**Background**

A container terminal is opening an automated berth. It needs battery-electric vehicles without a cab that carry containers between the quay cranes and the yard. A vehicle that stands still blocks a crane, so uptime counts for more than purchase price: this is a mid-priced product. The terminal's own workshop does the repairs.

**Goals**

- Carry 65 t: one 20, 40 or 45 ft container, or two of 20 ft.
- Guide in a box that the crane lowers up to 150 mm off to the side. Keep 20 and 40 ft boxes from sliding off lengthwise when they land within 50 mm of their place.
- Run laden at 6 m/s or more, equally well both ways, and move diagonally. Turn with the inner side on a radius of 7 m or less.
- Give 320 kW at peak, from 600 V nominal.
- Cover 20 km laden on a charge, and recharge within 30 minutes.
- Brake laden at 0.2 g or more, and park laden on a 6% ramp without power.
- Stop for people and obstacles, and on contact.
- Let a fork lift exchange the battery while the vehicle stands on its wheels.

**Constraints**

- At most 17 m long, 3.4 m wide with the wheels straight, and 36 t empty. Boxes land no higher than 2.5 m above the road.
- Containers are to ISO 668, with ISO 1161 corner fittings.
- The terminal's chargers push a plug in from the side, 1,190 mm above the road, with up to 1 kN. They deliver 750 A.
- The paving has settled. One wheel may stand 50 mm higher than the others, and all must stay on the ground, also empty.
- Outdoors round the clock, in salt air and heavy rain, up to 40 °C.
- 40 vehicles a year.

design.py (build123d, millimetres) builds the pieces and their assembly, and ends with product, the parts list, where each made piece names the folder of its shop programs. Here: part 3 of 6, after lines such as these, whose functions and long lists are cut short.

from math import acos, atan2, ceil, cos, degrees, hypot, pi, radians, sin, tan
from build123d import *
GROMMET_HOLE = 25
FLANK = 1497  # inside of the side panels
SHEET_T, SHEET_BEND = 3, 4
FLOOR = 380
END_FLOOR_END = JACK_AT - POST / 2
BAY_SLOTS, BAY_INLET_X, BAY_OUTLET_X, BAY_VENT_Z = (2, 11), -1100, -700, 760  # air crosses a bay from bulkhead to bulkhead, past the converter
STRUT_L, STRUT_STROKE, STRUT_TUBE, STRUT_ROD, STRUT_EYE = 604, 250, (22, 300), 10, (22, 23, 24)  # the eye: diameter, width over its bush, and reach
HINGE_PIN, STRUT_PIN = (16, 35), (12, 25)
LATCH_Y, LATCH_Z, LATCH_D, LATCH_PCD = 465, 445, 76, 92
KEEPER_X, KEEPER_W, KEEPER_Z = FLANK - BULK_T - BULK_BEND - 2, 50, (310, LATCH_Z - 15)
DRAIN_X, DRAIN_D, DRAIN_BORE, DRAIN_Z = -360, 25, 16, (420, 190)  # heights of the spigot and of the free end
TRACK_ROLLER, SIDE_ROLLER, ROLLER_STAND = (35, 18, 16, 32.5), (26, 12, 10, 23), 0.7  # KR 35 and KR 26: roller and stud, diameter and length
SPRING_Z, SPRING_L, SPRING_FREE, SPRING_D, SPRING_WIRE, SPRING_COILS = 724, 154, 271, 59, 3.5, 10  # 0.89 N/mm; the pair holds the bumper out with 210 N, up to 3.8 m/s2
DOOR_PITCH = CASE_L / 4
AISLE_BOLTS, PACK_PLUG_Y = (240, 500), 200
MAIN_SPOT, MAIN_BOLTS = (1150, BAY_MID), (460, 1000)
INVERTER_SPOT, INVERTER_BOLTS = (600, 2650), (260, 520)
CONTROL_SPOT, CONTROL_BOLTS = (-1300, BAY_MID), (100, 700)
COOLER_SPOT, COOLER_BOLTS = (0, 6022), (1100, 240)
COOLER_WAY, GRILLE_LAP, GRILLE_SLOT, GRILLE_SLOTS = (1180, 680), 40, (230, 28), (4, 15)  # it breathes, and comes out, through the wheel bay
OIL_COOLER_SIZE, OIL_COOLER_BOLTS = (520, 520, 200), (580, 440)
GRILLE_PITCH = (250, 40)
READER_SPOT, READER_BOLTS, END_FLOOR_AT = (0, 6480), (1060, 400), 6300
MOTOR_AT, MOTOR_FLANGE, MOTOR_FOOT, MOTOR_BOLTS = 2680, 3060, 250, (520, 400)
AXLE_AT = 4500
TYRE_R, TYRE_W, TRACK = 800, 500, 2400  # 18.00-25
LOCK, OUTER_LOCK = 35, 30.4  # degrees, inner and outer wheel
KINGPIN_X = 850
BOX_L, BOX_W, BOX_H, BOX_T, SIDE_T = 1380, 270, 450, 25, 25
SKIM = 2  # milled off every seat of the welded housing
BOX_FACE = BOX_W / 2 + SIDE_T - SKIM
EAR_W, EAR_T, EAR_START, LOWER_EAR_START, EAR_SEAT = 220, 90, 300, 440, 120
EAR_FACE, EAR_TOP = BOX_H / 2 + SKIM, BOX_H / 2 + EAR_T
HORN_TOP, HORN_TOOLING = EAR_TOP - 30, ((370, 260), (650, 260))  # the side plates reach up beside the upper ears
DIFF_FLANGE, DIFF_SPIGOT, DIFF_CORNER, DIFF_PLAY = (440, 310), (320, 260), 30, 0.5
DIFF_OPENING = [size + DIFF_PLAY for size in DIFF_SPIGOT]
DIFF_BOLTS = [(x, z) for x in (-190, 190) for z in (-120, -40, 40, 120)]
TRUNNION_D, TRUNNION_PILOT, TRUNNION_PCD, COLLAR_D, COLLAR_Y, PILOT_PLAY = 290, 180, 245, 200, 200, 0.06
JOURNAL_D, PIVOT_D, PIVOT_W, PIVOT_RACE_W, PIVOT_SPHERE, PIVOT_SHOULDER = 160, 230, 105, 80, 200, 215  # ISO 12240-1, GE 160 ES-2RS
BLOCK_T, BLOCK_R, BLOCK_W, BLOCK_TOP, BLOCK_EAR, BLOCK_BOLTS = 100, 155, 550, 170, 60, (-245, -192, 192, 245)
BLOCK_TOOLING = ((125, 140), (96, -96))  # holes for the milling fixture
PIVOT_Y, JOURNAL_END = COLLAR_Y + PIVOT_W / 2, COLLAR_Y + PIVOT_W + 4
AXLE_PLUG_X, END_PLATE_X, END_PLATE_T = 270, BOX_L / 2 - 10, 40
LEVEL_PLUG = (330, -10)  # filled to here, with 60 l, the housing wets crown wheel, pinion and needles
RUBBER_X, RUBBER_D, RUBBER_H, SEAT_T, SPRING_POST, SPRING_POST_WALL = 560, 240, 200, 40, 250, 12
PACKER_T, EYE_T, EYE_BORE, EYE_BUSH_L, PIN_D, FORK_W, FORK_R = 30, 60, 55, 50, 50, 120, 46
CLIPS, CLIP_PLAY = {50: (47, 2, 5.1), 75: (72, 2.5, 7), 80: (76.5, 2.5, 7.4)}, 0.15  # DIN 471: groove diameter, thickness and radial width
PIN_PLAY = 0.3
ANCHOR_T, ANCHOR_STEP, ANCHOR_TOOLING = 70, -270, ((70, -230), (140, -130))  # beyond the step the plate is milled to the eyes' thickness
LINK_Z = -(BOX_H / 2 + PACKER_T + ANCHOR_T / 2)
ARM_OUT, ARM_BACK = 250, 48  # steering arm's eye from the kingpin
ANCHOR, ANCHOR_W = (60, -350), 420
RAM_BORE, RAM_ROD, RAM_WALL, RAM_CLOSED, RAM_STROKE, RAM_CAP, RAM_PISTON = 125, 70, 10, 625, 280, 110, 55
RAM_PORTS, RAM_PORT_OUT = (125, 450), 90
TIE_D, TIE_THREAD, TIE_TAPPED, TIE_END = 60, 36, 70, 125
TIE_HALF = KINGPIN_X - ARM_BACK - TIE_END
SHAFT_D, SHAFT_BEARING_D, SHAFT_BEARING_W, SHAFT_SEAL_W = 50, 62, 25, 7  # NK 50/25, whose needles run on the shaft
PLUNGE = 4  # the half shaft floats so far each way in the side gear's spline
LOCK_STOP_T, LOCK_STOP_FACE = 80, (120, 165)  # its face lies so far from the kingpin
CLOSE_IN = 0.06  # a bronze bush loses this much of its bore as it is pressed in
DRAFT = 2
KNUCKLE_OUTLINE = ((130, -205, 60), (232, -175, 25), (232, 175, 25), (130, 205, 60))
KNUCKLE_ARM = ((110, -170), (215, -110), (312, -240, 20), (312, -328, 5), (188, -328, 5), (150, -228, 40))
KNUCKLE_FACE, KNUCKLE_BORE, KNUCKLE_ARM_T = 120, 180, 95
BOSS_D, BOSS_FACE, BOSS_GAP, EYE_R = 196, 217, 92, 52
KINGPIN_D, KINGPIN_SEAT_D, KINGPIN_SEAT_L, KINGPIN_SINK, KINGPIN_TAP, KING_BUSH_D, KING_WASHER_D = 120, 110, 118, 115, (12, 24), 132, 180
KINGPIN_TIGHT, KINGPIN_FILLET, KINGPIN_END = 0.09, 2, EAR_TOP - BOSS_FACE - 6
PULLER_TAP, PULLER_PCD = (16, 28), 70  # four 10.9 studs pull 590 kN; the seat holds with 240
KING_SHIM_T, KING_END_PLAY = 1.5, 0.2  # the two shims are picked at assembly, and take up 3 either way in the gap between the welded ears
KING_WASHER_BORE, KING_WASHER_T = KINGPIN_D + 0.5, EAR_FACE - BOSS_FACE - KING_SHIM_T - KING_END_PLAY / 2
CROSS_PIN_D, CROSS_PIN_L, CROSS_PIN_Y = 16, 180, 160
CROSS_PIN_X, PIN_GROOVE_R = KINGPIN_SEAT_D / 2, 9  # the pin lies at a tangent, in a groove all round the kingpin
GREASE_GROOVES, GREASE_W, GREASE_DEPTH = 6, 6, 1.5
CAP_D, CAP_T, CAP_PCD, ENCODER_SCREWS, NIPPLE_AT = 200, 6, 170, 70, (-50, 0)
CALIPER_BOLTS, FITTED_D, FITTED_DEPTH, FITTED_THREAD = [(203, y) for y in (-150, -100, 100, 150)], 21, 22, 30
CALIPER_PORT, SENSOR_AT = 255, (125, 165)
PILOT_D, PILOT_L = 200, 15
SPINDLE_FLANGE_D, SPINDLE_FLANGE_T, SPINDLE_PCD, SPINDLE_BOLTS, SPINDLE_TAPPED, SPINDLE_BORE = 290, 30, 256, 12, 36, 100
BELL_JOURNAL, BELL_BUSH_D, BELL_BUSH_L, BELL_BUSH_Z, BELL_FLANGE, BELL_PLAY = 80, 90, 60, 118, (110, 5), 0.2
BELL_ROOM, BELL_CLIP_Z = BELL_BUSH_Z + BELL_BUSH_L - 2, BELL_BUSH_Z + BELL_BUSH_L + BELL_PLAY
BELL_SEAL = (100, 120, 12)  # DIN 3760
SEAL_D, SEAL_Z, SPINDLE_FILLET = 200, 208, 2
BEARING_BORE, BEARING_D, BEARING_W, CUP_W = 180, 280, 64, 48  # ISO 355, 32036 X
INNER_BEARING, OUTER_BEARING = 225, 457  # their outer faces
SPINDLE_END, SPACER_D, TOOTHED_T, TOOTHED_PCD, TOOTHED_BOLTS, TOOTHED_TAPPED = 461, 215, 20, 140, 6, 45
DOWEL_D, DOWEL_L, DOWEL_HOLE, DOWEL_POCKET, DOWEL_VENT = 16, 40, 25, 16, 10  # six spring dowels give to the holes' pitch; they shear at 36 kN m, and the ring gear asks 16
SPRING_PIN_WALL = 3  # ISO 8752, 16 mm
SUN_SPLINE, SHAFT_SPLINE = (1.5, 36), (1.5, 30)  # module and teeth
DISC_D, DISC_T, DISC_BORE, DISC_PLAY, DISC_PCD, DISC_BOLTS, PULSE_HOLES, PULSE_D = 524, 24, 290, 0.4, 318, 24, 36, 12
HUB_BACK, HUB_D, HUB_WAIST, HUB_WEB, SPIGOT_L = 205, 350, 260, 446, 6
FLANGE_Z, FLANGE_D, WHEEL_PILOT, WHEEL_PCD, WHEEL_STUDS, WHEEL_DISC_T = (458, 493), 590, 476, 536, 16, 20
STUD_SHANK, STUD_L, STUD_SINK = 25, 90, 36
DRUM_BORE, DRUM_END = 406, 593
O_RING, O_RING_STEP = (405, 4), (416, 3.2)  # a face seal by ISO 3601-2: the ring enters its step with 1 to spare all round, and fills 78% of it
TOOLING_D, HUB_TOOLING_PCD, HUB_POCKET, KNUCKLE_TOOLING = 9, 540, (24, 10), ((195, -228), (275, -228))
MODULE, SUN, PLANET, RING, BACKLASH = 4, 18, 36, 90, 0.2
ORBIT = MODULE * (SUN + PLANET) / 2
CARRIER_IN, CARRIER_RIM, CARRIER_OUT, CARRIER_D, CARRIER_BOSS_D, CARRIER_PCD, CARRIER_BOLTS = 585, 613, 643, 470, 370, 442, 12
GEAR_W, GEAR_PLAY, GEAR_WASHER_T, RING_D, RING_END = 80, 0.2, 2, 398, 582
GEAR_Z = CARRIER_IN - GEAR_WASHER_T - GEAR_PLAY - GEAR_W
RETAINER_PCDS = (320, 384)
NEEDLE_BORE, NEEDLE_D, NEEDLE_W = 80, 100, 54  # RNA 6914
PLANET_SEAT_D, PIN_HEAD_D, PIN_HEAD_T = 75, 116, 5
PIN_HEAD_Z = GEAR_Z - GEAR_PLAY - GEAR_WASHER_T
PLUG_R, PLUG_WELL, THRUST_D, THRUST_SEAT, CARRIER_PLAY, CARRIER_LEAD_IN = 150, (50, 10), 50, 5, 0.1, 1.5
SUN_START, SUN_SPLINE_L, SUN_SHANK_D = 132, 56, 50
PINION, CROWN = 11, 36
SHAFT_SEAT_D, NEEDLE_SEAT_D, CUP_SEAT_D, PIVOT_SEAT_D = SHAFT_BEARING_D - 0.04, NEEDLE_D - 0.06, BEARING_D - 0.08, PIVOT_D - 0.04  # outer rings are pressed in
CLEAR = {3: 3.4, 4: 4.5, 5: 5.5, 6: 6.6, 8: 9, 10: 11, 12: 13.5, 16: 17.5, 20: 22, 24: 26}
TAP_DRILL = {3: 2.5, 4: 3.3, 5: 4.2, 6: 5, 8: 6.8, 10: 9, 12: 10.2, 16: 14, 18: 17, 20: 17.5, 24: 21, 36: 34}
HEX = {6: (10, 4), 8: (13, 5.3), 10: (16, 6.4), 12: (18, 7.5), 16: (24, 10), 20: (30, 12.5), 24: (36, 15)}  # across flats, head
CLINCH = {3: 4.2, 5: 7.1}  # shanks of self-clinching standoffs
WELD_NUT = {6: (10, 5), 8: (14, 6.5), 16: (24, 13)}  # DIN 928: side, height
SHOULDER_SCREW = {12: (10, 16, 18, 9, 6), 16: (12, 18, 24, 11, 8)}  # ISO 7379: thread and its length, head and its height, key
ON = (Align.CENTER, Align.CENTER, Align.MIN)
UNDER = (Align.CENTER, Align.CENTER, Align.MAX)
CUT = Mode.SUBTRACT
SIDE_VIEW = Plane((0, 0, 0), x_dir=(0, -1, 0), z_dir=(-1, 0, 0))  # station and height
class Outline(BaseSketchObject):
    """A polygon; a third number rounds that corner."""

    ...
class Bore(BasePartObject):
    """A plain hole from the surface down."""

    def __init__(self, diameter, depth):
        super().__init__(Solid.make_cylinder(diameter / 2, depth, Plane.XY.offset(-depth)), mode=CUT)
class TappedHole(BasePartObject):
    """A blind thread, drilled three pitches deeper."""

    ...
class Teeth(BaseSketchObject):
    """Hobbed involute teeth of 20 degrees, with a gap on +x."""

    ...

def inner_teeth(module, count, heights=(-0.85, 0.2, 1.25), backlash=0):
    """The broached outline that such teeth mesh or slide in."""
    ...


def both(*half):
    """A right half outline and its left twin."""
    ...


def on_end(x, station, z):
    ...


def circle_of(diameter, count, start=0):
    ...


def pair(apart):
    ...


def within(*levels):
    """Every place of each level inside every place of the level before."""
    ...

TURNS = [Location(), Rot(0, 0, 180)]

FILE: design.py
def side_plate():
    """Its horns are welded to the flanks of the upper ears, and carry the wheel's load from them in shear."""
    half = (BOX_H - BOX_T) / 2
    with BuildPart() as plate:
        with BuildSketch(Plane.XY.offset(SKIM)):
            Outline(*both((BOX_L / 2, -half), (BOX_L / 2, HORN_TOP), (EAR_START + 30, HORN_TOP, 20), (EAR_START - 30, half, 40)))
            with Locations(*both(*HORN_TOOLING)):
                Circle(TOOLING_D / 2, mode=CUT)
        extrude(amount=-SIDE_T)
    return plate.part


def make_axle_front_plate():
    with BuildPart() as plate:
        add(side_plate())
        Box(TRUNNION_D + 10, BOX_H, SKIM, align=ON, mode=CUT)
        Bore(TRUNNION_PILOT, SIDE_T)
        with PolarLocations(TRUNNION_PCD / 2, 8, 22.5):
            Bore(20, SIDE_T)
        with Locations((*LEVEL_PLUG, SKIM)):
            Bore(20, SIDE_T)
    return plate.part


def make_axle_back_plate():
    with BuildPart() as plate:
        add(side_plate())
        Box(DIFF_FLANGE[0] + 10, BOX_H, SKIM, align=ON, mode=CUT)
        with BuildSketch():
            RectangleRounded(*DIFF_OPENING, DIFF_CORNER)
        extrude(amount=-SIDE_T, mode=CUT)
        with Locations(*DIFF_BOLTS):
            Bore(20, SIDE_T)
    return plate.part


def make_axle_end_plate():
    with BuildPart() as plate:
        Box(BOX_W, BOX_H - 2 * BOX_T, END_PLATE_T, align=UNDER)
        Bore(SHAFT_SEAT_D, END_PLATE_T)
    return plate.part


def make_lock_stop():
    """The back of the inner wheel's knuckle lies flat on it at full lock."""
    base, heel = END_PLATE_X - KINGPIN_X, SHAFT_BEARING_D / 2 + 6
    near, far = ((reach * cos(radians(LOCK)), -reach * sin(radians(LOCK))) for reach in LOCK_STOP_FACE)
    with BuildPart() as stop:
        with BuildSketch(Plane.XZ):
            Outline((heel, base), (BOX_W / 2, base), far, near, (heel, base + 20))
        extrude(amount=LOCK_STOP_T / 2, both=True)
    return stop.part


def ear_tooling(start):
    return [(x, y) for x in (start - KINGPIN_X + 30, -EAR_SEAT - 25) for y in (-90, 90)]


def ear_blank(start, width):
    root, waist = start - KINGPIN_X, BOX_L / 2 - KINGPIN_X
    with BuildPart() as ear:
        with BuildSketch():
            Outline((root, -width / 2, 30), (waist, -width / 2), (0, -EAR_W / 2), (0, EAR_W / 2), (waist, width / 2), (root, width / 2, 30))
            Circle(EAR_W / 2)
        extrude(amount=-EAR_T)
    return ear.part


def bored_ear(start, width):
    with BuildPart() as ear:
        add(ear_blank(start, width))
        with Locations((0, 0, -EAR_T)):  # thrust face
            Box(2 * EAR_SEAT, BOX_W, SKIM, align=ON, mode=CUT)
        Bore(KING_BUSH_D, EAR_T)
        with Locations(*ear_tooling(start)):
            Bore(TOOLING_D, EAR_T)
        with PolarLocations(CAP_PCD / 2, 3):
            TappedHole(8, 18)
    return ear.part


def make_axle_ear():
    return bored_ear(EAR_START, BOX_W)


def make_lower_ear():
    return bored_ear(LOWER_EAR_START, EAR_W)


def make_anchor_packer():
    with BuildPart() as packer:
        with BuildSketch():
            RectangleRounded(ANCHOR_W + 50, BOX_W - 50, 20)
        extrude(amount=-PACKER_T)
    return packer.part


def anchor_blank():
    x, y = ANCHOR
    root = BOX_W / 2 - 50
    with BuildPart() as plate:
        with BuildSketch():
            Outline(*both((x + EYE_R, y - EYE_R, EYE_R), (x + EYE_R, y + 90, 40), (ANCHOR_W / 2, -root, 40), (ANCHOR_W / 2, root, 20)))
        extrude(amount=ANCHOR_T / 2, both=True)
    return plate.part


def make_anchor_plate():
    """Its eyes are faced on the welded housing, measured from the ears' thrust faces, so that they lie level with the knuckles' eyes."""
    with BuildPart() as plate:
        add(anchor_blank())
        with Locations(*[(0, ANCHOR_STEP, way * (EYE_T + ANCHOR_T) / 2) for way in (-1, 1)]):
            Box(ANCHOR_W, ANCHOR_W, ANCHOR_T, align=(Align.CENTER, Align.MAX, Align.CENTER), mode=CUT)
        for holes, diameter in (([ANCHOR], EYE_BORE), (ANCHOR_TOOLING, TOOLING_D)):
            with Locations((0, 0, ANCHOR_T / 2)), Locations(*both(*holes)):
                Bore(diameter, ANCHOR_T)
    return plate.part


def make_trunnion():
    collar, journal = COLLAR_Y - BOX_FACE - 0.2, JOURNAL_D / 2
    pilot, end = (TRUNNION_PILOT - PILOT_PLAY) / 2, JOURNAL_END - BOX_FACE
    with BuildPart() as trunnion:
        with BuildSketch(Plane.XZ):
            Outline(
                (0, -20), (pilot - 1, -20), (pilot, -19), (pilot, 0), (TRUNNION_D / 2, 0), (TRUNNION_D / 2, SIDE_T),
                (COLLAR_D / 2, SIDE_T), (COLLAR_D / 2, collar), (journal, collar), (journal, end - 3), (journal - 3, end), (0, end),
            )
        revolve()
        with Locations((0, 0, SIDE_T)), PolarLocations(TRUNNION_PCD / 2, 8, 22.5):
            Bore(CLEAR[20], SIDE_T)
    return trunnion.part


def pivot_blank():
    ear = BLOCK_TOP - BLOCK_EAR
    with BuildPart() as block:
        with BuildSketch(Plane.XZ):
            Outline(*both((BLOCK_R, 0), (BLOCK_R, ear, 15), (BLOCK_W / 2, ear), (BLOCK_W / 2, BLOCK_TOP)))
            Circle(BLOCK_R)
            Circle(PIVOT_SHOULDER / 2, mode=CUT)
            with Locations(*both(*BLOCK_TOOLING)):
                Circle(TOOLING_D / 2, mode=CUT)
        extrude(amount=BLOCK_T / 2, both=True)
    return block.part


def make_pivot_block():
    with BuildPart() as block:
        add(pivot_blank())
        with Locations(Plane.ZX.offset(BLOCK_T / 2)):
            Bore(PIVOT_SEAT_D, (BLOCK_T + PIVOT_RACE_W) / 2)
        with Locations(*[(x, 0, BLOCK_TOP) for x in BLOCK_BOLTS]):
            Bore(CLEAR[24], BLOCK_EAR)
        with Locations(Plane.YZ.offset(BLOCK_R)):  # grease way
            TappedHole(6, 8)
            Bore(TAP_DRILL[6], BLOCK_R / 2)
    return block.part


def sleeve(outside, inside, length, lead_in=1):
    with BuildPart() as ring:
        with BuildSketch():
            Circle(outside / 2)
            Circle(inside / 2, mode=CUT)
        extrude(amount=length)
        chamfer(ring.edges().filter_by(GeomType.CIRCLE), lead_in)
    return ring.part


# Steering


def knuckle_eyes():
    with BuildSketch(Plane.XZ.offset(-LINK_Z)) as eyes:
        with Locations(*pair(2 * ARM_OUT)):
            Outline(*both((EYE_R + 4, 0), (EYE_R, -ARM_BACK - EYE_R, EYE_R)))
    return eyes.sketch


def knuckle_casting(height):
    lean = tan(radians(DRAFT))
    with BuildPart() as knuckle:
        with BuildSketch():
            Outline(*both(*KNUCKLE_OUTLINE))
        extrude(amount=height, taper=DRAFT)
        with BuildSketch():  # steering arms
            Outline(*KNUCKLE_ARM)
            Outline(*both(*KNUCKLE_ARM)[len(KNUCKLE_ARM) :])
        extrude(amount=KNUCKLE_ARM_T, taper=DRAFT)
        extrude(knuckle_eyes(), amount=EYE_T / 2, both=True)
        Cylinder(BOSS_D / 2, 2 * BOSS_FACE, rotation=(90, 0, 0))
        with BuildSketch(Plane.YZ):  # room for the ball joint
            Outline(*both((BOSS_GAP, 0), (BOSS_GAP + BOSS_D * lean, -BOSS_D)))
        extrude(amount=BOSS_D / 2 + 1, both=True, mode=CUT)
        Cone(KNUCKLE_BORE / 2, KNUCKLE_BORE / 2 + height * lean, height, align=ON, mode=CUT)
    return knuckle.part


def make_knuckle():
    with BuildPart() as knuckle:
        add(knuckle_casting(KNUCKLE_FACE))
        with Locations((0, LINK_Z, -ARM_BACK)), Locations(*pair(2 * ARM_OUT)):
            Cylinder(EYE_BORE / 2, EYE_T, rotation=(90, 0, 0), mode=CUT)
        with Locations(Plane.XZ.offset(BOSS_FACE), Plane.ZX.offset(BOSS_FACE)):
            CounterSinkHole(KINGPIN_SEAT_D / 2, KINGPIN_SINK / 2, BOSS_FACE, 90)
        with Locations((0, 0, KNUCKLE_FACE)):
            Bore(PILOT_D, PILOT_L + 1)
            with PolarLocations(SPINDLE_PCD / 2, SPINDLE_BOLTS, 15):
                TappedHole(20, SPINDLE_TAPPED)
            with Locations(*both(*CALIPER_BOLTS, SENSOR_AT)):
                Bore(FITTED_D, KNUCKLE_FACE)
            with Locations(*within(TURNS, Pos(-CROSS_PIN_X, CROSS_PIN_Y))):
                Bore(CROSS_PIN_D, KNUCKLE_FACE + BOSS_D)
        with Locations(*[(x, y, KNUCKLE_ARM_T) for x, y in both(*KNUCKLE_TOOLING)]):
            Bore(TOOLING_D, KNUCKLE_ARM_T)
    return knuckle.part


def kingpin_blank():
    journal, seat, end = KINGPIN_D / 2 - 0.05, (KINGPIN_SEAT_D + KINGPIN_TIGHT) / 2, KINGPIN_END
    with BuildPart() as pin:
        with BuildSketch(Plane.XZ):
            Outline((0, -KINGPIN_SEAT_L), (seat - 1, -KINGPIN_SEAT_L), (seat, 3 - KINGPIN_SEAT_L), (seat, 0, KINGPIN_FILLET), (journal, 0), (journal, end - 1), (journal - 1, end), (0, end))
        revolve()
        with Locations((0, 0, end)):
            TappedHole(*KINGPIN_TAP)  # for the encoder's magnet
    return pin.part


def make_kingpin():
    """Pressed in to its shoulder at any angle, it has its groove in line with the cross pin's hole."""
    with BuildPart() as pin:
        add(kingpin_blank())
        with Locations((0, 0, CROSS_PIN_Y - BOSS_FACE)):
            Torus(CROSS_PIN_X, PIN_GROOVE_R, mode=CUT)
        with Locations((0, 0, KINGPIN_END)), PolarLocations(PULLER_PCD / 2, 4, 45):
            TappedHole(*PULLER_TAP)
    return pin.part


def grease_grooves():
    """The broached outline of the grooves that lead grease from the cap along the journal."""
    bore, floor, half = KINGPIN_D / 2 - 2, KINGPIN_D / 2 + GREASE_DEPTH, GREASE_W / 2
    return [tuple(at.position)[:2] for at in within(circle_of(0, GREASE_GROOVES, 30), [Pos(bore, -half), Pos(floor, -half), Pos(floor, half), Pos(bore, half)])]


def make_kingpin_bush():
    with BuildPart() as bush:
        add(sleeve(KING_BUSH_D + 0.08, KINGPIN_D + CLOSE_IN, EAR_TOP - EAR_FACE))
        with BuildSketch():
            Outline(*grease_grooves())
        extrude(amount=EAR_T, mode=CUT)
    return bush.part


def make_kingpin_shim():
    """Lies under a thrust washer. The upper shim sets the knuckle level with the half shaft, and the lower its end play."""
    with BuildPart() as shim:
        with BuildSketch():
            Circle(KING_WASHER_D / 2)
            Circle(KING_WASHER_BORE / 2, mode=CUT)
        extrude(amount=KING_SHIM_T)
    return shim.part


def make_thrust_washer():
    """Grease runs out along its grooves to the dirt seal."""
    with BuildPart() as washer:
        add(sleeve(KING_WASHER_D, KING_WASHER_BORE, KING_WASHER_T, 0.5))
        with Locations((0, 0, KING_WASHER_T)), PolarLocations(KINGPIN_D / 2, GREASE_GROOVES, 30):
            Box(KING_WASHER_D / 2, GREASE_W, GREASE_DEPTH, align=UNDER, mode=CUT)
    return washer.part


def make_kingpin_cap():
    with BuildPart() as cap:
        with BuildSketch():
            Circle(CAP_D / 2)
            with PolarLocations(CAP_PCD / 2, 3):
                Circle(CLEAR[8] / 2, mode=CUT)
            with Locations(NIPPLE_AT, (0, ENCODER_SCREWS / 2), (0, -ENCODER_SCREWS / 2)):
                Circle(6 / 2, mode=CUT)
        extrude(amount=CAP_T)
    return cap.part


def clip_groove(size, radius, start):
    """A circlip's groove in a shaft's outline, from a height upward."""
    root, end = CLIPS[size][0] / 2, start + CLIPS[size][1] + CLIP_PLAY
    return [(radius, start), (root, start), (root, end), (radius, end)]


def make_link_pin():
    shank, head, end = PIN_D / 2 - 0.05, PIN_D / 2 + 6, FORK_W + 9
    with BuildPart() as pin:
        with BuildSketch(Plane.XZ):
            Outline((0, -5), (head - 1, -5), (head, -4), (head, 0), (shank, 0), *clip_groove(PIN_D, shank, FORK_W + PIN_PLAY), (shank, end - 2), (shank - 1, end), (0, end))
        revolve()
    return pin.part


def make_tie_rod():
    with BuildPart() as rod:
        with BuildSketch(Plane.YZ):
            Circle(TIE_D / 2)
            Circle(TAP_DRILL[TIE_THREAD] / 2, mode=CUT)
        extrude(amount=TIE_HALF, both=True)
        with Locations(*within(TURNS, Plane.YZ.offset(TIE_HALF))):
            Bore(TIE_THREAD, TIE_TAPPED)
    return rod.part


# Wheel end


def make_spindle():
    back, face, step = KNUCKLE_FACE - PILOT_L, KNUCKLE_FACE + SPINDLE_FLANGE_T, BELL_BUSH_Z + BELL_FLANGE[1]
    pilot, seat, mouth = PILOT_D / 2 - 0.05, BEARING_BORE / 2, BELL_SEAL[1] / 2
    with BuildPart() as spindle:
        with BuildSketch(Plane.XZ):
            Outline(
                (mouth + 1, back), (pilot - 1, back), (pilot, back + 1), (pilot, KNUCKLE_FACE), (SPINDLE_FLANGE_D / 2, KNUCKLE_FACE), (SPINDLE_FLANGE_D / 2, face),
                (SEAL_D / 2, face, 10), (SEAL_D / 2, INNER_BEARING - 2), (SEAL_D / 2 - 1, INNER_BEARING), (seat, INNER_BEARING, SPINDLE_FILLET), (seat, SPINDLE_END - 1), (seat - 1, SPINDLE_END),
                (SPINDLE_BORE / 2, SPINDLE_END), (SPINDLE_BORE / 2, BELL_ROOM), (BELL_BUSH_D / 2, BELL_ROOM), (BELL_BUSH_D / 2, step), (mouth, step), (mouth, back + 1),
            )
        revolve()
        with Locations((0, 0, face)), PolarLocations(SPINDLE_PCD / 2, SPINDLE_BOLTS, 15):
            Bore(CLEAR[20], SPINDLE_FLANGE_T)
        with Locations((0, 0, SPINDLE_END)):
            with PolarLocations(TOOTHED_PCD / 2, TOOTHED_BOLTS, 15):
                TappedHole(20, TOOTHED_TAPPED)
            with PolarLocations(TOOTHED_PCD / 2, TOOTHED_BOLTS, -15):
                Bore(DOWEL_D, DOWEL_HOLE)
    return spindle.part


def make_spindle_bush():
    """Places the joint's bell: the bell's shoulder runs on its flange, and the bell's circlip on its end."""
    bore, seat, (rim, step) = (BELL_JOURNAL + CLOSE_IN) / 2, (BELL_BUSH_D + 0.08) / 2, BELL_FLANGE
    with BuildPart() as bush:
        with BuildSketch(Plane.XZ):
            Outline((bore + 1, 0), (rim / 2, 0), (rim / 2, step), (seat, step), (seat, BELL_BUSH_L - 0.5), (seat - 0.5, BELL_BUSH_L), (bore, BELL_BUSH_L), (bore, 1))
        revolve()
    return bush.part


def hub_barrel():
    """The hub's outside as cast, from the brake disc to the flange's rim."""
    return [(HUB_D / 2, HUB_BACK), (HUB_D / 2 + 4, HUB_WEB - 45, 25), (WHEEL_PILOT / 2 - 4, HUB_WEB - 28, 20), (WHEEL_PILOT / 2, FLANGE_Z[0], 10), (FLANGE_D / 2, FLANGE_Z[0])]


def hub_pocket(rise=0):
    """A cast pocket that sinks a fixture screw below the wheel face."""
    (diameter, depth), lean = HUB_POCKET, tan(radians(5))
    return turned((0, -depth), (diameter / 2, -depth), (diameter / 2 + (depth + rise) * lean, rise), (0, rise))


def make_hub():
    seat, drum, pilot, (step_d, step) = CUP_SEAT_D / 2, DRUM_BORE / 2, WHEEL_PILOT / 2, O_RING_STEP
    inner, outer, spigot = INNER_BEARING + BEARING_W, OUTER_BEARING - BEARING_W, (DISC_BORE - DISC_PLAY) / 2
    with BuildPart() as hub:
        with BuildSketch(Plane.XZ):
            Outline(
                (seat, HUB_BACK - SPIGOT_L), (spigot, HUB_BACK - SPIGOT_L), (spigot, HUB_BACK), *hub_barrel(), (FLANGE_D / 2 - 1, FLANGE_Z[1]),
                (pilot, FLANGE_Z[1]), (pilot, DRUM_END), (step_d / 2, DRUM_END), (step_d / 2, DRUM_END - step), (drum, DRUM_END - step), (drum, HUB_WEB, 5),
                (seat, HUB_WEB), (seat, outer), (HUB_WAIST / 2, outer), (HUB_WAIST / 2, inner), (seat, inner),
            )
        revolve()
        with Locations(Pos(0, 0, FLANGE_Z[0]) * Rot(180, 0, 0)), PolarLocations(WHEEL_PCD / 2, WHEEL_STUDS):
            CounterSinkHole(STUD_SHANK / 2, STUD_SINK / 2, FLANGE_Z[1] - FLANGE_Z[0], 90)
        with Locations((0, 0, FLANGE_Z[1])), PolarLocations(HUB_TOOLING_PCD / 2, 8, 180 / WHEEL_STUDS):
            add(hub_pocket(), mode=CUT)
            Bore(TOOLING_D, FLANGE_Z[1] - FLANGE_Z[0])
        with Locations((0, 0, DRUM_END)), PolarLocations(CARRIER_PCD / 2, CARRIER_BOLTS, 15):
            TappedHole(16, 35)
        with Locations(Pos(0, 0, HUB_BACK) * Rot(180, 0, 0)), PolarLocations(DISC_PCD / 2, DISC_BOLTS):
            TappedHole(16, 35)
    return hub.part


def make_brake_disc():
    with BuildPart() as disc:
        with BuildSketch():
            Circle(DISC_D / 2)
            Circle(DISC_BORE / 2, mode=CUT)
            with PolarLocations(DISC_PCD / 2, DISC_BOLTS):
                Circle(CLEAR[16] / 2, mode=CUT)
            with PolarLocations(hypot(*SENSOR_AT), PULSE_HOLES):
                Circle(PULSE_D / 2, mode=CUT)  # counted by the wheel sensor
        extrude(amount=DISC_T)
    return disc.part


def make_bearing_spacer():
    """Centred on the bearing's seat, and ground to suit, which sets the wheel bearings."""
    with BuildPart() as spacer:
        with BuildSketch():
            Circle(SPACER_D / 2)
            Circle(BEARING_BORE / 2 + 0.05, mode=CUT)
        extrude(amount=SPINDLE_END - OUTER_BEARING)
    return spacer.part


def make_toothed_plate():
    """Bolted and dowelled to the spindle's end: it retains the bearings and holds the ring gear."""
    pocket = turned((0, 0), (DOWEL_D / 2, 0), (DOWEL_D / 2, -DOWEL_POCKET), (0, -DOWEL_POCKET - DOWEL_D / 2 / tan(radians(59))))
    with BuildPart() as plate:
        with BuildSketch():
            Teeth(MODULE, RING)
            Circle(SPINDLE_BORE / 2, mode=CUT)
            for diameter, start in ((CLEAR[20], 15), (DOWEL_VENT, -15)):
                with PolarLocations(TOOTHED_PCD / 2, TOOTHED_BOLTS, start):
                    Circle(diameter / 2, mode=CUT)
        extrude(amount=TOOTHED_T)
        with Locations(Rot(180, 0, 0)), PolarLocations(TOOTHED_PCD / 2, TOOTHED_BOLTS, 15):
            add(pocket, mode=CUT)  # its step keeps the dowel out of the gears
        with Locations(Rot(180, 0, 0)), PolarLocations(RETAINER_PCDS[0] / 2, 3):
            TappedHole(6, 12)
    return plate.part


def make_ring_gear():
    with BuildPart() as ring:
        with BuildSketch():
            Circle(RING_D / 2)
            Outline(*inner_teeth(MODULE, RING), mode=CUT)
        extrude(amount=RING_END - SPINDLE_END)
        with Locations(Rot(180, 0, 0)), PolarLocations(RETAINER_PCDS[1] / 2, 3):
            TappedHole(6, 12)
    return ring.part


def make_ring_retainer():
    with BuildPart() as retainer:
        with BuildSketch():
            Circle(RING_D / 2)
            Circle(RETAINER_PCDS[0] / 2 - 15, mode=CUT)
            for pcd in RETAINER_PCDS:
                with PolarLocations(pcd / 2, 3):
                    Circle(CLEAR[6] / 2, mode=CUT)
        extrude(amount=-SHEET_T)
    return retainer.part


def make_sun_shaft():
    with BuildPart() as shaft:
        with BuildSketch(Plane.XY.offset(SUN_START)):
            Teeth(*SUN_SPLINE)
        extrude(amount=SUN_SPLINE_L)
        with BuildSketch(Plane.XY.offset(SUN_START + SUN_SPLINE_L)):
            Circle(SUN_SHANK_D / 2)
        extrude(amount=GEAR_Z - SUN_START - SUN_SPLINE_L)
        with BuildSketch(Plane.XY.offset(GEAR_Z)):
            Teeth(MODULE, SUN)
        extrude(amount=GEAR_W)
    return shaft.part


def make_planet_gear():
    with BuildPart() as gear:
        with BuildSketch():
            Teeth(MODULE, PLANET)
            Circle(NEEDLE_SEAT_D / 2, mode=CUT)
        extrude(amount=GEAR_W)
    return gear.part


def make_planet_pin():
    race, seat, back, end = NEEDLE_BORE / 2 - 0.02, (PLANET_SEAT_D + 0.08) / 2, PIN_HEAD_Z - PIN_HEAD_T, CARRIER_OUT + 7
    with BuildPart() as pin:
        with BuildSketch(Plane.XZ):
            Outline(
                (0, back), (PIN_HEAD_D / 2 - 1, back), (PIN_HEAD_D / 2, back + 1), (PIN_HEAD_D / 2, PIN_HEAD_Z), (race, PIN_HEAD_Z),
                (race, CARRIER_IN), (seat, CARRIER_IN), *clip_groove(PLANET_SEAT_D, seat, CARRIER_OUT), (seat, end - 1), (seat - 0.5, end), (0, end),
            )
        revolve()
    return pin.part


def make_planet_carrier():
    spigot, (well_d, well) = (DRUM_BORE - CARRIER_PLAY) / 2, PLUG_WELL
    with BuildPart() as carrier:
        with BuildSketch(Plane.XZ):
            Outline(
                (0, CARRIER_IN), (spigot - CARRIER_LEAD_IN, CARRIER_IN), (spigot, CARRIER_IN + CARRIER_LEAD_IN), (spigot, DRUM_END), (CARRIER_D / 2, DRUM_END), (CARRIER_D / 2, CARRIER_RIM),
                (CARRIER_BOSS_D / 2, CARRIER_RIM), (CARRIER_BOSS_D / 2, CARRIER_OUT), (0, CARRIER_OUT),
            )
        revolve()
        with Locations((0, 0, CARRIER_OUT)):
            with PolarLocations(ORBIT, 3):
                Bore(PLANET_SEAT_D, CARRIER_OUT - CARRIER_IN)
            with PolarLocations(PLUG_R, 3, 60):
                Bore(20, CARRIER_OUT - CARRIER_IN)  # fill, level and drain
            with PolarLocations(CARRIER_PCD / 2, CARRIER_BOLTS, 15):
                Bore(CLEAR[16], CARRIER_OUT - DRUM_END)
        with Locations(Pos(0, 0, CARRIER_IN) * Rot(180, 0, 0)):
            Bore(THRUST_D, THRUST_SEAT)
            with PolarLocations(PLUG_R, 3, 60):
                Bore(well_d, well)
    return carrier.part


def make_sun_washer():
    """Faced to suit, which sets the sun shaft's end play."""
    return sleeve(THRUST_D + 0.08, 20, THRUST_SEAT + GEAR_WASHER_T, 0.5)


# Standard parts


def turned(*half):
    with BuildPart() as part:
        with BuildSketch(Plane.XZ):
            Outline(*half)
        revolve()
    return part.part


def make_hex_bolt(size, length):
    with BuildPart() as bolt:
        with BuildSketch():
            RegularPolygon(HEX[size][0] / 2, 6, major_radius=False)
        extrude(amount=HEX[size][1])
        Cylinder(size / 2, length, align=UNDER)
    return bolt.part


def make_button_screw(size, length):
    head, key = {3: (5.7, 2), 4: (7.6, 2.5), 5: (9.5, 3), 6: (10.5, 4), 8: (14, 5)}[size]
    high = 0.55 * size
    with BuildPart() as screw:
        add(turned((0, -length), (size / 2, -length), (size / 2, 0), (head / 2, 0), (head / 2, 0.15 * high), (0.42 * head, 0.55 * high), (0.22 * head, high), (0, high)))
        with BuildSketch(Plane.XY.offset(high)):
            RegularPolygon(key / 2, 6, major_radius=False)
        extrude(amount=-high / 2, mode=CUT)
    return screw.part


def make_nut(size, flats, height):
    with BuildPart() as nut:
        with BuildSketch():
            RegularPolygon(flats / 2, 6, major_radius=False)
            Circle(size / 2, mode=CUT)
        extrude(amount=height)
    return nut.part


def make_weld_nut(size):
    side, height = WELD_NUT[size]
    with BuildPart() as nut:
        with BuildSketch():
            Rectangle(side, side)
            Circle(size / 2, mode=CUT)
        extrude(amount=-height)
    return nut.part


def make_lock_nut():
    with BuildPart() as nut:
        add(make_nut(5, 8, 4.7))
        add(turned((2.5, 4.7), (3.75, 4.7), (3.2, 6.2), (2.5, 6.2)))
    return nut.part


def make_fitted_bolt():
    with BuildPart() as bolt:
        add(make_hex_bolt(20, KNUCKLE_FACE + FITTED_DEPTH - 2 + FITTED_THREAD))
        Cylinder(FITTED_D / 2, KNUCKLE_FACE + FITTED_DEPTH - 2, align=UNDER)
    return bolt.part


def make_wheel_stud():
    shank, head, flange = STUD_SHANK / 2, STUD_SINK / 2, FLANGE_Z[1] - FLANGE_Z[0]
    return turned((0, -6), (head, -6), (head, 0), (shank, head - shank), (shank, flange + 10), (12, flange + 10), (12, STUD_L - 1), (11, STUD_L), (0, STUD_L))


def make_wheel_nut():
    with BuildPart() as nut:
        add(make_nut(24, 36, 31))
        add(turned((12, 0), (25, 0), (25, 6), (21, 11), (12, 11)))
    return nut.part


def make_spring_pin(diameter, length):
    """As it sits in its hole; the slot is left out"""
    return sleeve(diameter, diameter - 2 * SPRING_PIN_WALL, length)

def make_shoulder_screw(diameter, length):
    thread, reach, head, high, key = SHOULDER_SCREW[diameter]
    with BuildPart() as screw:
        add(turned((0, -reach), (thread / 2, -reach), (thread / 2, 0), (diameter / 2, 0), (diameter / 2, length), (head / 2, length), (head / 2, length + high), (0, length + high)))
        with BuildSketch(Plane.XY.offset(length + high)):
            RegularPolygon(key / 2, 6, major_radius=False)
        extrude(amount=-0.75 * key, mode=CUT)
    return screw.part


def make_roller(diameter, width, stud, length):
    """A stud-type track roller; its ring and stud are drawn as one"""
    rim, collar, top = diameter / 2, stud / 2 + 3.5, ROLLER_STAND + width
    with BuildPart() as roller:
        add(turned((0, -length), (stud / 2, -length), (stud / 2, 0), (collar, 0), (collar, ROLLER_STAND), (rim, ROLLER_STAND, 0.6), (rim, top, 0.6), (0, top)))
        with BuildSketch(Plane.XY.offset(top)):
            RegularPolygon(stud / 4, 6, major_radius=False)
        extrude(amount=-5, mode=CUT)
    return roller.part


def make_oil_plug():
    with BuildPart() as plug:
        add(turned((0, -14), (10, -14), (10, 0), (12.5, 0), (12.5, 4), (0, 4)))
        with BuildSketch(Plane.XY.offset(4)):
            RegularPolygon(5, 6, major_radius=False)
        extrude(amount=-7.5, mode=CUT)
    return plug.part


def make_breather():
    with BuildPart() as breather:
        add(turned((3, -14), (10, -14), (10, 0), (7, 0), (7, 15), (12, 15), (12, 28, 4), (0, 28), (0, 24), (3, 24)))
        add(make_nut(6, 24, 8))
        with Locations((0, 0, 12)):
            Cylinder(1.5, 14, rotation=(90, 0, 0), mode=CUT)
    return breather.part


def strut_eye():
    """About a pin on z, with its neck toward +x."""
    diameter, width, reach = STRUT_EYE
    with BuildPart() as eye:
        with BuildSketch():
            Circle(diameter / 2)
            Rectangle(reach, diameter - 4, align=(Align.MIN, Align.CENTER))
            Circle(STRUT_PIN[0] / 2 + 0.1, mode=CUT)
        extrude(amount=width / 2, both=True)
    return eye.part


def make_gas_spring_tube():
    (diameter, length), start, bore = STRUT_TUBE, STRUT_EYE[2], STRUT_ROD / 2 + 0.1
    with BuildPart() as tube:
        add(strut_eye())
        with Locations(Rot(0, 90, 0)):
            add(turned((0, start), (diameter / 2, start, 3), (diameter / 2, start + length, 3), (bore, start + length), (bore, start + 8), (0, start + 8)))
    return tube.part


def make_gas_spring_rod():
    start = STRUT_EYE[2]
    with BuildPart() as rod:
        add(strut_eye())
        with Locations(Plane.YZ.offset(start)):
            Cylinder(STRUT_ROD / 2 - 0.05, STRUT_L - STRUT_STROKE - 2 * start - 8, align=ON)
    return rod.part


def make_latch_cup():
    rim, cup = LATCH_PCD / 2 + 8, LATCH_D / 2
    with BuildPart() as housing:
        add(turned((6.1, -18), (cup, -18, 3), (cup, 0), (rim, 0), (rim, 2), (cup - 2, 2), (cup - 2, -14, 2), (6.1, -14)))
        with Locations((0, 0, 2)), PolarLocations(LATCH_PCD / 2, 3, 90):
            Bore(CLEAR[4], 2)
    return housing.part


def make_latch_cam():
    """The grip, which lies in the cup, with its spindle and the cam that turns behind the keeper."""
    face = KEEPER_X - FLANK - SHEET_T
    with BuildPart() as cam:
        add(turned((0, face), (9, face), (9, -18.1), (6, -18.1), (6, -13.9), (11, -13.9), (11, 0), (0, 0)))
        with BuildSketch(Plane.XY.offset(2)):
            SlotOverall(LATCH_D - 12, 12)
        extrude(amount=-8)
        with BuildSketch(Plane.XY.offset(face)):
            with Locations((0, -13)):
                SlotOverall(46, 20, rotation=90)
        extrude(amount=-4)
    return cam.part


def make_grease_nipple():
    with BuildPart() as nipple:
        add(turned((0, -5.5), (3, -5.5), (3, 3), (2, 6), (3.25, 8), (2, 10.5), (0, 10.5)))
        with BuildSketch():
            RegularPolygon(3.5, 6, major_radius=False)
        extrude(amount=3)
    return nipple.part


def make_standoff(size, length):
    return turned((size / 2, 0), (CLINCH[size] / 2, 0), (CLINCH[size] / 2, length), (size / 2, length))


def make_clinch_stud():
    return turned((0, 0), (2.5, 0), (2.5, 11.4), (1.9, 12), (0, 12))


def make_cable_gland():
    with BuildPart() as gland:
        add(turned((6.5, -8), (10, -8), (10, 0), (12, 0), (12, 27, 5), (6.5, 27)))
        add(make_nut(13, 25, 6.5))
    return gland.part


def make_drain_hose():
    (high, low), start, fall = DRAIN_Z, COOLER_SPOT[1] + COOLER_FACE, END_FLOOR_END + 20
    with BuildPart() as hose:
        with BuildLine(SIDE_VIEW):
            FilletPolyline((start, high), (fall, high), (fall, low), radius=60)
        with BuildSketch(on_end(0, start, high)):
            Circle(DRAIN_D / 2)
            Circle(DRAIN_BORE / 2, mode=CUT)
        sweep()
    return hose.part


def make_circlip(size):
    groove, thickness, width = CLIPS[size]
    with BuildPart() as clip:
        with BuildSketch():
            with Locations((-1, 0)):
                Circle(groove / 2 + width - 1)
            Circle(groove / 2, mode=CUT)
            with Locations((groove / 2, 0)):
                Rectangle(3 * width, 4, mode=CUT)
        extrude(amount=thickness)
    return clip.part


def make_grommet(wall):
    hole = GROMMET_HOLE / 2
    return turned((7, 3), (hole + 4, 3, 2), (hole + 4, 0), (hole, 0), (hole, -wall), (hole + 1, -wall), (hole - 1, -wall - 3), (7, -wall - 3))


def make_bumper_spring():
    """A coil, drawn as the tube that it fills"""
    with BuildPart() as spring:
        with BuildSketch():
            Circle(SPRING_D / 2)
            Circle(SPRING_D / 2 - SPRING_WIRE, mode=CUT)
        extrude(amount=SPRING_L)
    return spring.part


# Bought parts of the running gear


def make_bearing_cone():
    bore = BEARING_BORE / 2
    return turned((bore + 3, 0), (113, 0), (114, 1), (114, 10), (131.95, BEARING_W - CUP_W), (119.95, BEARING_W - 5), (102, BEARING_W - 3), (102, BEARING_W), (bore, BEARING_W), (bore, 3))


def make_bearing_cup():
    rim, face = BEARING_D / 2, BEARING_W - CUP_W
    return turned((132, face), (rim, face), (rim, BEARING_W - 2), (rim - 2, BEARING_W), (120, BEARING_W), (120, BEARING_W - 5))


def make_pivot_ball():
    with BuildPart() as ring:
        Sphere(PIVOT_SPHERE / 2 - 0.05)
        Cylinder(PIVOT_D / 2, PIVOT_W, mode=Mode.INTERSECT)
        Cylinder(JOURNAL_D / 2, PIVOT_W, mode=CUT)
    return ring.part


def make_pivot_race():
    with BuildPart() as ring:
        Cylinder(PIVOT_D / 2, PIVOT_RACE_W)
        chamfer(ring.edges().filter_by(GeomType.CIRCLE), 1)
        Sphere(PIVOT_SPHERE / 2, mode=CUT)
    return ring.part


def make_dirt_seal():
    """Stretched over shim and thrust washer, with its lip pressed on the ear."""
    seat, lip = KING_WASHER_D / 2, KING_SHIM_T + KING_WASHER_T + 1
    return turned((seat - 1, 0), (seat + 5, 0), (seat + 5, 4), (seat + 2, 5), (seat + 8, lip), (seat + 5, lip), (seat - 1, 6))


def make_hub_seal():
    lip, rim = SEAL_D / 2, BEARING_D / 2
    return turned((lip, 0), (rim, 0), (rim, 15), (rim - 7, 15), (rim - 7, 5), (lip + 7, 5), (lip + 7, 14), (lip, 14))


def make_shaft_seal(shaft, bore, width):
    lip, rim = shaft / 2, bore / 2
    return turned((lip, 0), (rim, 0), (rim, width), (rim - 2, width), (rim - 2, 2), (lip + 2, 2), (lip + 2, width - 2), (lip, width - 2))


def make_o_ring():
    bore, cord = O_RING
    with BuildPart() as ring:
        Torus((bore + cord) / 2, cord / 2)
    return ring.part


def make_tyre():
    half = TYRE_W / 2
    tread = [(TYRE_R - depth, at + side) for at in (-135, -45) for depth, side in ((0, -10), (30, -6), (30, 6), (0, 10))]
    wall = [(TYRE_R - 80, 70 - half, 60), (560, 45 - half, 200), (400, -125), (317.5, -115), (317.5, -165), (382, -165), (550, -half - 8, 260), (TYRE_R, 25 - half, 50), *tread]
    return turned(*wall, *[(c[0], -c[1], *c[2:]) for c in wall[::-1]])


def make_rim():
    disc = FLANGE_Z[1] + KINGPIN_X - TRACK / 2
    with BuildPart() as rim:  # 25 x 13.00 / 2.5, with side ring and lock ring
        add(turned(
            (303, -185), (381, -185, 8), (381, -165), (317.5, -165), (317.5, 165), (381, 165), (381, 185, 8), (332, 185), (332, 197, 5), (303, 197),
            (303, disc + WHEEL_DISC_T, 8), (WHEEL_PILOT / 2 + 0.3, disc + WHEEL_DISC_T), (WHEEL_PILOT / 2 + 0.3, disc + 2), (WHEEL_PILOT / 2 + 2, disc), (303, disc),
        ))
        with Locations((0, 0, disc + WHEEL_DISC_T)), PolarLocations(WHEEL_PCD / 2, WHEEL_STUDS):
            Bore(CLEAR[24], WHEEL_DISC_T)
        with Locations(Rot(0, 0, 180 / WHEEL_STUDS) * Pos(286, 0, disc + WHEEL_DISC_T)):
            Cylinder(6, 60, align=ON)  # valve
    return rim.part


def make_caliper():
    slot = HUB_BACK - DISC_T / 2 - KNUCKLE_FACE
    with BuildPart() as caliper:
        with BuildSketch():
            Outline((182, -172, 15), (238, -172, 25), (290, -60, 60), (290, 60, 60), (238, 172, 25), (182, 172, 15))
        extrude(amount=2 * slot - 10)
        with Locations((0, 0, slot)):
            Cylinder(DISC_D / 2 + 4, DISC_T + 1, mode=CUT)
        with Locations((228, 0, 2 * slot - 10)), GridLocations(0, 96, 1, 2):
            Cylinder(45, 18, align=ON)  # piston housings
        with Locations(Rot(180, 0, 0)):
            with Locations(*CALIPER_BOLTS):
                Bore(20, FITTED_DEPTH + FITTED_THREAD + 3)
                Bore(FITTED_D, FITTED_DEPTH)
            with Locations((CALIPER_PORT, 0)):
                Cylinder(12, 15, align=ON)
    return caliper.part


def make_wheel_sensor():
    gap, spring = HUB_BACK - DISC_T - 1, (FITTED_D + 0.08) / 2
    return turned((0, -25), (10, -25), (15, -8), (15, 0), (spring, 0), (spring, KNUCKLE_FACE), (9, KNUCKLE_FACE + 10), (9, gap), (0, gap))


JOINT_R, RACE_R, BALL_R, JOINT_MOUTH = 70, 45, 12, -12  # constant-velocity ball joint, centred on the kingpin
SIDE_GEAR_END = 95


def make_joint_bell():
    journal, neck, shoulder, end = BELL_JOURNAL / 2 - 0.05, BELL_SEAL[0] / 2, BELL_BUSH_Z - BELL_PLAY, SUN_START + SUN_SPLINE_L
    with BuildPart() as bell:
        Sphere(JOINT_R)
        split(bisect_by=Plane.XY.offset(JOINT_MOUTH))
        add(turned((0, 0), (neck, 0), (neck, shoulder - 0.5), (neck - 0.5, shoulder), (journal, shoulder), *clip_groove(BELL_JOURNAL, journal, BELL_CLIP_Z), (journal, end - 2), (journal - 2, end), (0, end)))
        Sphere(RACE_R, rotation=(0, 0, 30), mode=CUT)
        for track in circle_of(2 * RACE_R, 6):
            across = Axis((0, 0, 0), Plane(track).y_dir)
            with BuildSketch(Plane(Location((0, 0, 0), across.direction, 40) * track)):
                Circle(BALL_R + 0.05)
            revolve(axis=across.reverse(), revolution_arc=80, mode=CUT)
        with BuildSketch(Plane.XY.offset(SUN_START)):
            Outline(*inner_teeth(*SUN_SPLINE))
        extrude(amount=SUN_SPLINE_L, mode=CUT)
    return bell.part


def make_joint_boot():
    """Banded to bell and shaft; its folds bend with the steering, which is left out"""
    shaft = SHAFT_D / 2 - 0.01
    folds = [(JOINT_R + 0.05, 4), (JOINT_R + 0.05, -14), (75, -24), (64, -34), (70, -46), (48, -58), (58, -68), (36, -78), (44, -88), (shaft, -98), (shaft, -112)]
    return turned(*folds, *[(r + 4, z) for r, z in folds[::-1]])


def make_half_shaft():
    with BuildPart() as shaft:
        Sphere(RACE_R - 0.05, arc_size1=-30, arc_size2=30, rotation=(0, 0, 30))
        Cylinder(SHAFT_D / 2 - 0.01, KINGPIN_X - SIDE_GEAR_END - PLUNGE, align=ON)
        with PolarLocations(RACE_R, 6):
            Sphere(BALL_R, rotation=(0, 90, 0))
        with BuildSketch(Plane.XY.offset(KINGPIN_X - SIDE_GEAR_END - PLUNGE)):
            Outline(*inner_teeth(*SHAFT_SPLINE, (-1, 0.2, 1), BACKLASH))
        extrude(amount=65 + PLUNGE)
    return shaft.part


def make_side_gear():
    with BuildPart() as gear:
        add(turned((0, 11.1), (33, 11.1), (33, 24), (36, 24), (54, 36), (54, 49.9), (37, 49.9), (37, SIDE_GEAR_END), (0, SIDE_GEAR_END)))
        with BuildSketch():
            Outline(*inner_teeth(*SHAFT_SPLINE))
        extrude(amount=SIDE_GEAR_END, mode=CUT)
    return gear.part


def make_crown_wheel():
    cone = PINION / CROWN
    with BuildPart() as cage:
        add(turned(
            (37.1, 135), (44.95, 135), (44.95, 104.9), (52, 104.9), (72, 60), (72, -45), (85, -45), (85, -85 * cone), (124, -124 * cone), (124, -65), (72, -70), (52, -104.9),
            (44.95, -104.9), (44.95, -135), (37.1, -135), (37.1, -50), (60, -50), (60, 50), (37.1, 50),
        ))
        with Locations(Rot(90, 0, 0), Rot(-90, 0, 0)):  # pin with its two bevel pinions
            add(turned((0, 0), (11, 0), (11, 36), (22, 36), (31, 50), (11, 54), (11, 66), (0, 66)))
    return cage.part


def make_differential_carrier():
    collar, journal, end = COLLAR_Y - 0.2, JOURNAL_D / 2, JOURNAL_END
    with BuildPart() as carrier:
        with BuildSketch(Plane.XY.offset(BOX_FACE)):
            RectangleRounded(*DIFF_FLANGE, DIFF_CORNER)
            with Locations(*DIFF_BOLTS):
                Circle(CLEAR[20] / 2, mode=CUT)
        extrude(amount=SIDE_T)
        with BuildSketch(Plane.XY.offset(BOX_FACE)):
            RectangleRounded(*DIFF_SPIGOT, DIFF_CORNER)
        extrude(amount=SKIM - SIDE_T)
        with BuildSketch(Plane.YZ.offset(105), Plane.YZ.offset(-135)):  # bearing webs
            Outline(*both((100, BOX_W / 2), (65, -70, 60)))
            Circle(45, mode=CUT)
        extrude(amount=30)
        add(turned((0, BOX_FACE), (COLLAR_D / 2, BOX_FACE), (COLLAR_D / 2, collar), (journal, collar), (journal, end - 3), (journal - 3, end), (0, end)))
        with Locations((0, 0, end)):
            Bore(60, end - BOX_W / 2)
    return carrier.part


PINION_FLANGE, CARDAN_D, CARDAN_HOLES = 350, 150, circle_of(130, 8, 22.5)  # ISO 7646 flange


def make_pinion_shaft():
    cone, nose = PINION / CROWN, JOURNAL_END + 0.2
    with BuildPart() as shaft:
        add(turned(
            (0, 85), (85 * cone - 0.5, 85), (124 * cone - 0.5, 124), (36, 134.8), (29.95, 134.8), (29.95, nose), (42, nose), (42, PINION_FLANGE - 18),
            (CARDAN_D / 2, PINION_FLANGE - 18), (CARDAN_D / 2, PINION_FLANGE), (0, PINION_FLANGE),
        ))
        with Locations((0, 0, PINION_FLANGE)), Locations(*CARDAN_HOLES):
            Bore(12, 18)
    return shaft.part


def make_cardan_shaft():
    half = (AXLE_AT - PINION_FLANGE - MOTOR_FLANGE) / 2
    with BuildPart() as shaft:
        add(turned((0, -half + 110), (48, -half + 110), (48, -half + 135), (40, -half + 150), (40, 150), (48, 160), (48, half - 110), (0, half - 110)))
        for end in (Pos(0, 0, -half), Rot(180, 0, 0) * Pos(0, 0, -half)):
            with Locations(end):
                Cylinder(CARDAN_D / 2, 12, align=ON)
                with Locations(*CARDAN_HOLES):
                    Cylinder(CLEAR[12] / 2, 12, align=ON, mode=CUT)
                with Locations((0, 0, 12)), GridLocations(76, 0, 2, 1):
                    Box(16, 36, 66, align=ON)
                with Locations((0, 0, 44)), GridLocations(0, 72, 1, 2):
                    Box(36, 16, 66, align=ON)
                with Locations(Pos(0, 0, 61) * Rot(90, 0, 0), Pos(0, 0, 61) * Rot(0, 90, 0)):
                    Cylinder(12, 96)
    return shaft.part


def make_motor_stator():
    with BuildPart() as motor:  # z along the shaft, y up
        add(turned((35.05, -280), (215, -280, 10), (230, -250), (222, -240), (222, 240), (230, 250), (215, 280, 10), (70, 290), (70, 310), (35.05, 310), (35.05, 240), (141, 240), (141, -240), (35.05, -240)))
        with BuildSketch(Plane.XY.offset(-240)):  # feet
            Outline(*both((290, -MOTOR_FOOT), (290, 25 - MOTOR_FOOT), (190, 25 - MOTOR_FOOT, 15), (150, -150)))
        extrude(amount=480)
        with Locations(Pos(0, 25 - MOTOR_FOOT, 0) * Rot(-90, 0, 0)), GridLocations(*MOTOR_BOLTS, 2, 2):
            Bore(CLEAR[16], 25)
        with BuildSketch(Plane.XZ.offset(-180)):  # terminal box
            RectangleRounded(240, 380, 20)
        extrude(amount=-120)
        with Locations(Pos(0, 300, 0) * Rot(-90, 0, 0)), GridLocations(0, 60, 1, 6):
            Cylinder(18, PLUG_H, align=ON)
    return motor.part


def make_motor_rotor():
    end = MOTOR_FLANGE - MOTOR_AT
    with BuildPart() as rotor:
        add(turned(
            (0, -385), (15, -385), (15, -350), (35, -350), (35, -320), (130, -320), (130, -305), (35, -305), (35, -239.8), (50, -239.8), (50, -190), (140, -190), (140, 190), (50, 190), (50, 239.8), (35, 239.8),
            (35, end - 18), (CARDAN_D / 2, end - 18), (CARDAN_D / 2, end), (0, end),
        ))
        with Locations((0, 0, end)), Locations(*CARDAN_HOLES):
            Bore(12, 18)
    return rotor.part


def make_parking_brake():
    return turned((165, -280), (165, -365, 8), (37, -365), (37, -320.5), (134, -320.5), (134, -304.5), (37, -304.5), (37, -280))


def make_resolver():
    return turned((55, -365), (55, -405, 6), (0, -405), (0, -388), (16, -388), (16, -365))


def fork(neck):
    """A fork for a link pin on z, with its shank toward +x."""
    with BuildPart() as end:
        with BuildSketch():
            Outline((0, -FORK_R), (neck, 6 - FORK_R), (neck, FORK_R - 6), (0, FORK_R))
            Circle(FORK_R)
            Circle(PIN_D / 2 + 0.05, mode=CUT)
        extrude(amount=FORK_W / 2, both=True)
        Box(2 * (neck - 18), 100, EYE_T + 1, mode=CUT)
    return end.part


def make_cylinder_barrel():
    bore, tube, gland, head = RAM_BORE / 2, RAM_BORE / 2 + RAM_WALL, RAM_ROD / 2 + 0.05, RAM_CAP + RAM_PISTON + RAM_STROKE
    with BuildPart() as barrel:
        add(fork(RAM_CAP - 25))
        with Locations(Rot(0, 90, 0)):
            add(turned((0, RAM_CAP - 25), (tube, RAM_CAP - 25, 4), (tube, head + 60, 4), (gland, head + 60), (gland, head), (bore, head), (bore, RAM_CAP), (0, RAM_CAP)))
        with Locations(*[Pos(x, -RAM_PORT_OUT, 0) * Rot(90, 0, 0) for x in RAM_PORTS]):
            Cylinder(15, 23, align=UNDER)
    return barrel.part


def make_cylinder_rod():
    tail, piston = RAM_CLOSED - RAM_CAP, RAM_BORE / 2 - 0.05
    with BuildPart() as rod:
        add(fork(95))
        with Locations(Rot(0, 90, 0)):
            add(turned((0, 95), (RAM_ROD / 2, 95), (RAM_ROD / 2, tail - RAM_PISTON), (piston, tail - RAM_PISTON), (piston, tail), (0, tail)))
    return rod.part


def make_tie_rod_fork():
    with BuildPart() as end:
        add(fork(95))
        with Locations(Pos(95, 0, 0) * Rot(0, 90, 0)):
            Cylinder(TIE_THREAD / 2, 85, align=ON)
    return end.part


def make_rubber_spring():
    r, layer = RUBBER_D / 2, RUBBER_H / 5
    waist = [c for k in range(5) for c in ((r, k * layer + 3), (r - 8, (k + 0.5) * layer), (r, (k + 1) * layer - 3))]
    return turned((0, 0), (r, 0), *waist, (r, RUBBER_H), (8, RUBBER_H), (8, RUBBER_H + 18), (0, RUBBER_H + 18))


# Bought electrics and hydraulics; their plugs stand on top, at these places

PLUG_H, FOOT_PLATE = 30, 8
HV_PLUGS = [(x, -350 + 100 * k) for x in (-160, -20, 120) for k in range(8)]
INVERTER_PLUGS = [(-80, -180 + 60 * k) for k in range(5)] + [(80, -30 + 70 * k) for k in range(4)]
PUMP_PLUGS = [(-160, -120 + 80 * k) for k in range(6)] + [(-70, 80 * k) for k in range(3)]
OIL_COOLER_PORTS = (-160, 0, 160)
SUPPLY_PLUGS = [(0, -165 + 55 * k) for k in range(7)]
COOLER_PLUGS, COOLER_FACE = [(-120, 0), (-40, 0), (120, 0)], 166
OUTLET_PLUGS = [(140 - 56 * k, 0) for k in range(6)]
PACK_PLUGS = [(x, PACK_PLUG_Y - DOOR_PITCH / 2) for x, _ in OUTLET_PLUGS]
CHILLER_FEEDS = [(0, -185), (0, 185)]
CHILLER_PORTS = [(x, y) for y in (-30, 30) for x in (-110, -60, 60, 110)]
STRING_PLUGS = [(x, y) for x in (-140, 140) for y in (-60, -10, 90, 160)]
IO_PLUGS = [-126 + 36 * k for k in range(8)]
VALVE_PORTS = [-100 + 40 * k for k in range(6)]


def footed_case(size, bolts, plugs=()):
    """A sealed case with a lid, on a foot plate for four M12 bolts."""
    width, length, height = size
    with BuildPart() as case:
        with BuildSketch():
            RectangleRounded(max(width, bolts[0] + 40), max(length, bolts[1] + 40), 12)
            with GridLocations(*bolts, 2, 2):
                Circle(CLEAR[12] / 2, mode=CUT)
        extrude(amount=FOOT_PLATE)
        with BuildSketch():
            RectangleRounded(width - 8, length - 8, 12)
        extrude(amount=height)
        with BuildSketch(Plane.XY.offset(height)):
            RectangleRounded(width, length, 16)
        extrude(amount=-20)
        if plugs:
            with Locations(*[(x, y, height) for x, y in plugs]):
                Cylinder(18, PLUG_H, align=ON)
    return case.part


def make_high_voltage_box():
    with BuildPart() as box:
        add(footed_case((500, 920, 700), MAIN_BOLTS, HV_PLUGS))
        with Locations(Pos(246, 250, 500) * Rot(0, 90, 0)):  # service disconnect
            Cylinder(45, 20, align=ON)
            Box(120, 22, 50, align=ON)
    return box.part


def make_inverter():
    return footed_case((320, 450, 220), INVERTER_BOLTS, INVERTER_PLUGS)


def make_hydraulic_unit():
    with BuildPart() as unit:
        add(footed_case((500, 920, 380), MAIN_BOLTS, PUMP_PLUGS))
        with Locations((80, -270, 380)):  # pump motor
            add(turned((0, 0), (150, 0), (150, 20), (90, 30), (90, 100), (130, 110), (130, 480, 30), (0, 480)))
        with Locations((110, 40, 380), (110, 280, 380)):  # accumulators
            add(turned((0, 0), (30, 0), (30, 40), (105, 40, 70), (105, 450, 90), (0, 450)))
        with Locations((-160, -330, 380)):  # filter
            Cylinder(50, 160, align=ON)
    return unit.part


def make_oil_cooler():
    """Hangs on the motor bulkhead; its fan draws the bay's air and blows it out through the slots."""
    width, height, depth = OIL_COOLER_SIZE
    with BuildPart() as cooler:
        add(footed_case(OIL_COOLER_SIZE, OIL_COOLER_BOLTS))
        with BuildSketch():  # air ways of the core
            with GridLocations(0, GRILLE_PITCH[1], 1, BAY_SLOTS[1]):
                Rectangle(width - 60, GRILLE_SLOT[1])
        extrude(amount=depth, mode=CUT)
        with BuildSketch(Plane.XY.offset(depth)):  # fan guard
            for radius in (210, 170, 130, 90):
                Circle(radius)
                Circle(radius - 15, mode=CUT)
            Circle(50)
        extrude(amount=25)
        with Locations(*[Pos(x, height / 2 - 4, depth / 2) * Rot(-90, 0, 0) for x in OIL_COOLER_PORTS]):
            Cylinder(18, PLUG_H + 4, align=ON)
    return cooler.part


def make_low_voltage_supply():
    with BuildPart() as supply:
        add(footed_case((300, 620, 300), CONTROL_BOLTS))
        with Locations((0, 0, 300)):  # converter on the battery case
            Box(240, 400, 100, align=ON)
            with GridLocations(0, 30, 1, 13):
                Box(280, 5, 90, align=ON)
        with Locations(*[(x, y, 400) for x, y in SUPPLY_PLUGS]):
            Cylinder(18, PLUG_H, align=ON)
    return supply.part


def make_cooling_set():
    with BuildPart() as cooler:
        add(footed_case((1020, 340, 620), COOLER_BOLTS, COOLER_PLUGS))
        with BuildSketch(on_end(0, COOLER_FACE, 310)):  # fan guards
            with Locations(*pair(490)):
                for radius in (225, 175, 125, 75):
                    Circle(radius)
                    Circle(radius - 15, mode=CUT)
        extrude(amount=40)
        with Locations(on_end(DRAIN_X, COOLER_FACE, DRAIN_Z[0] - FLOOR)):  # barbed overflow
            add(turned((5, 0), (8, 0), (8, 18), (8.5, 18), (7.5, 28), (5, 28)))
    return cooler.part


def make_transponder_antenna():
    with BuildPart() as antenna:
        add(footed_case((1000, 480, 70), READER_BOLTS))
        with Locations(Pos(496, 0, 30) * Rot(0, 90, 0)):
            Cylinder(14, PLUG_H, align=ON)
    return antenna.part
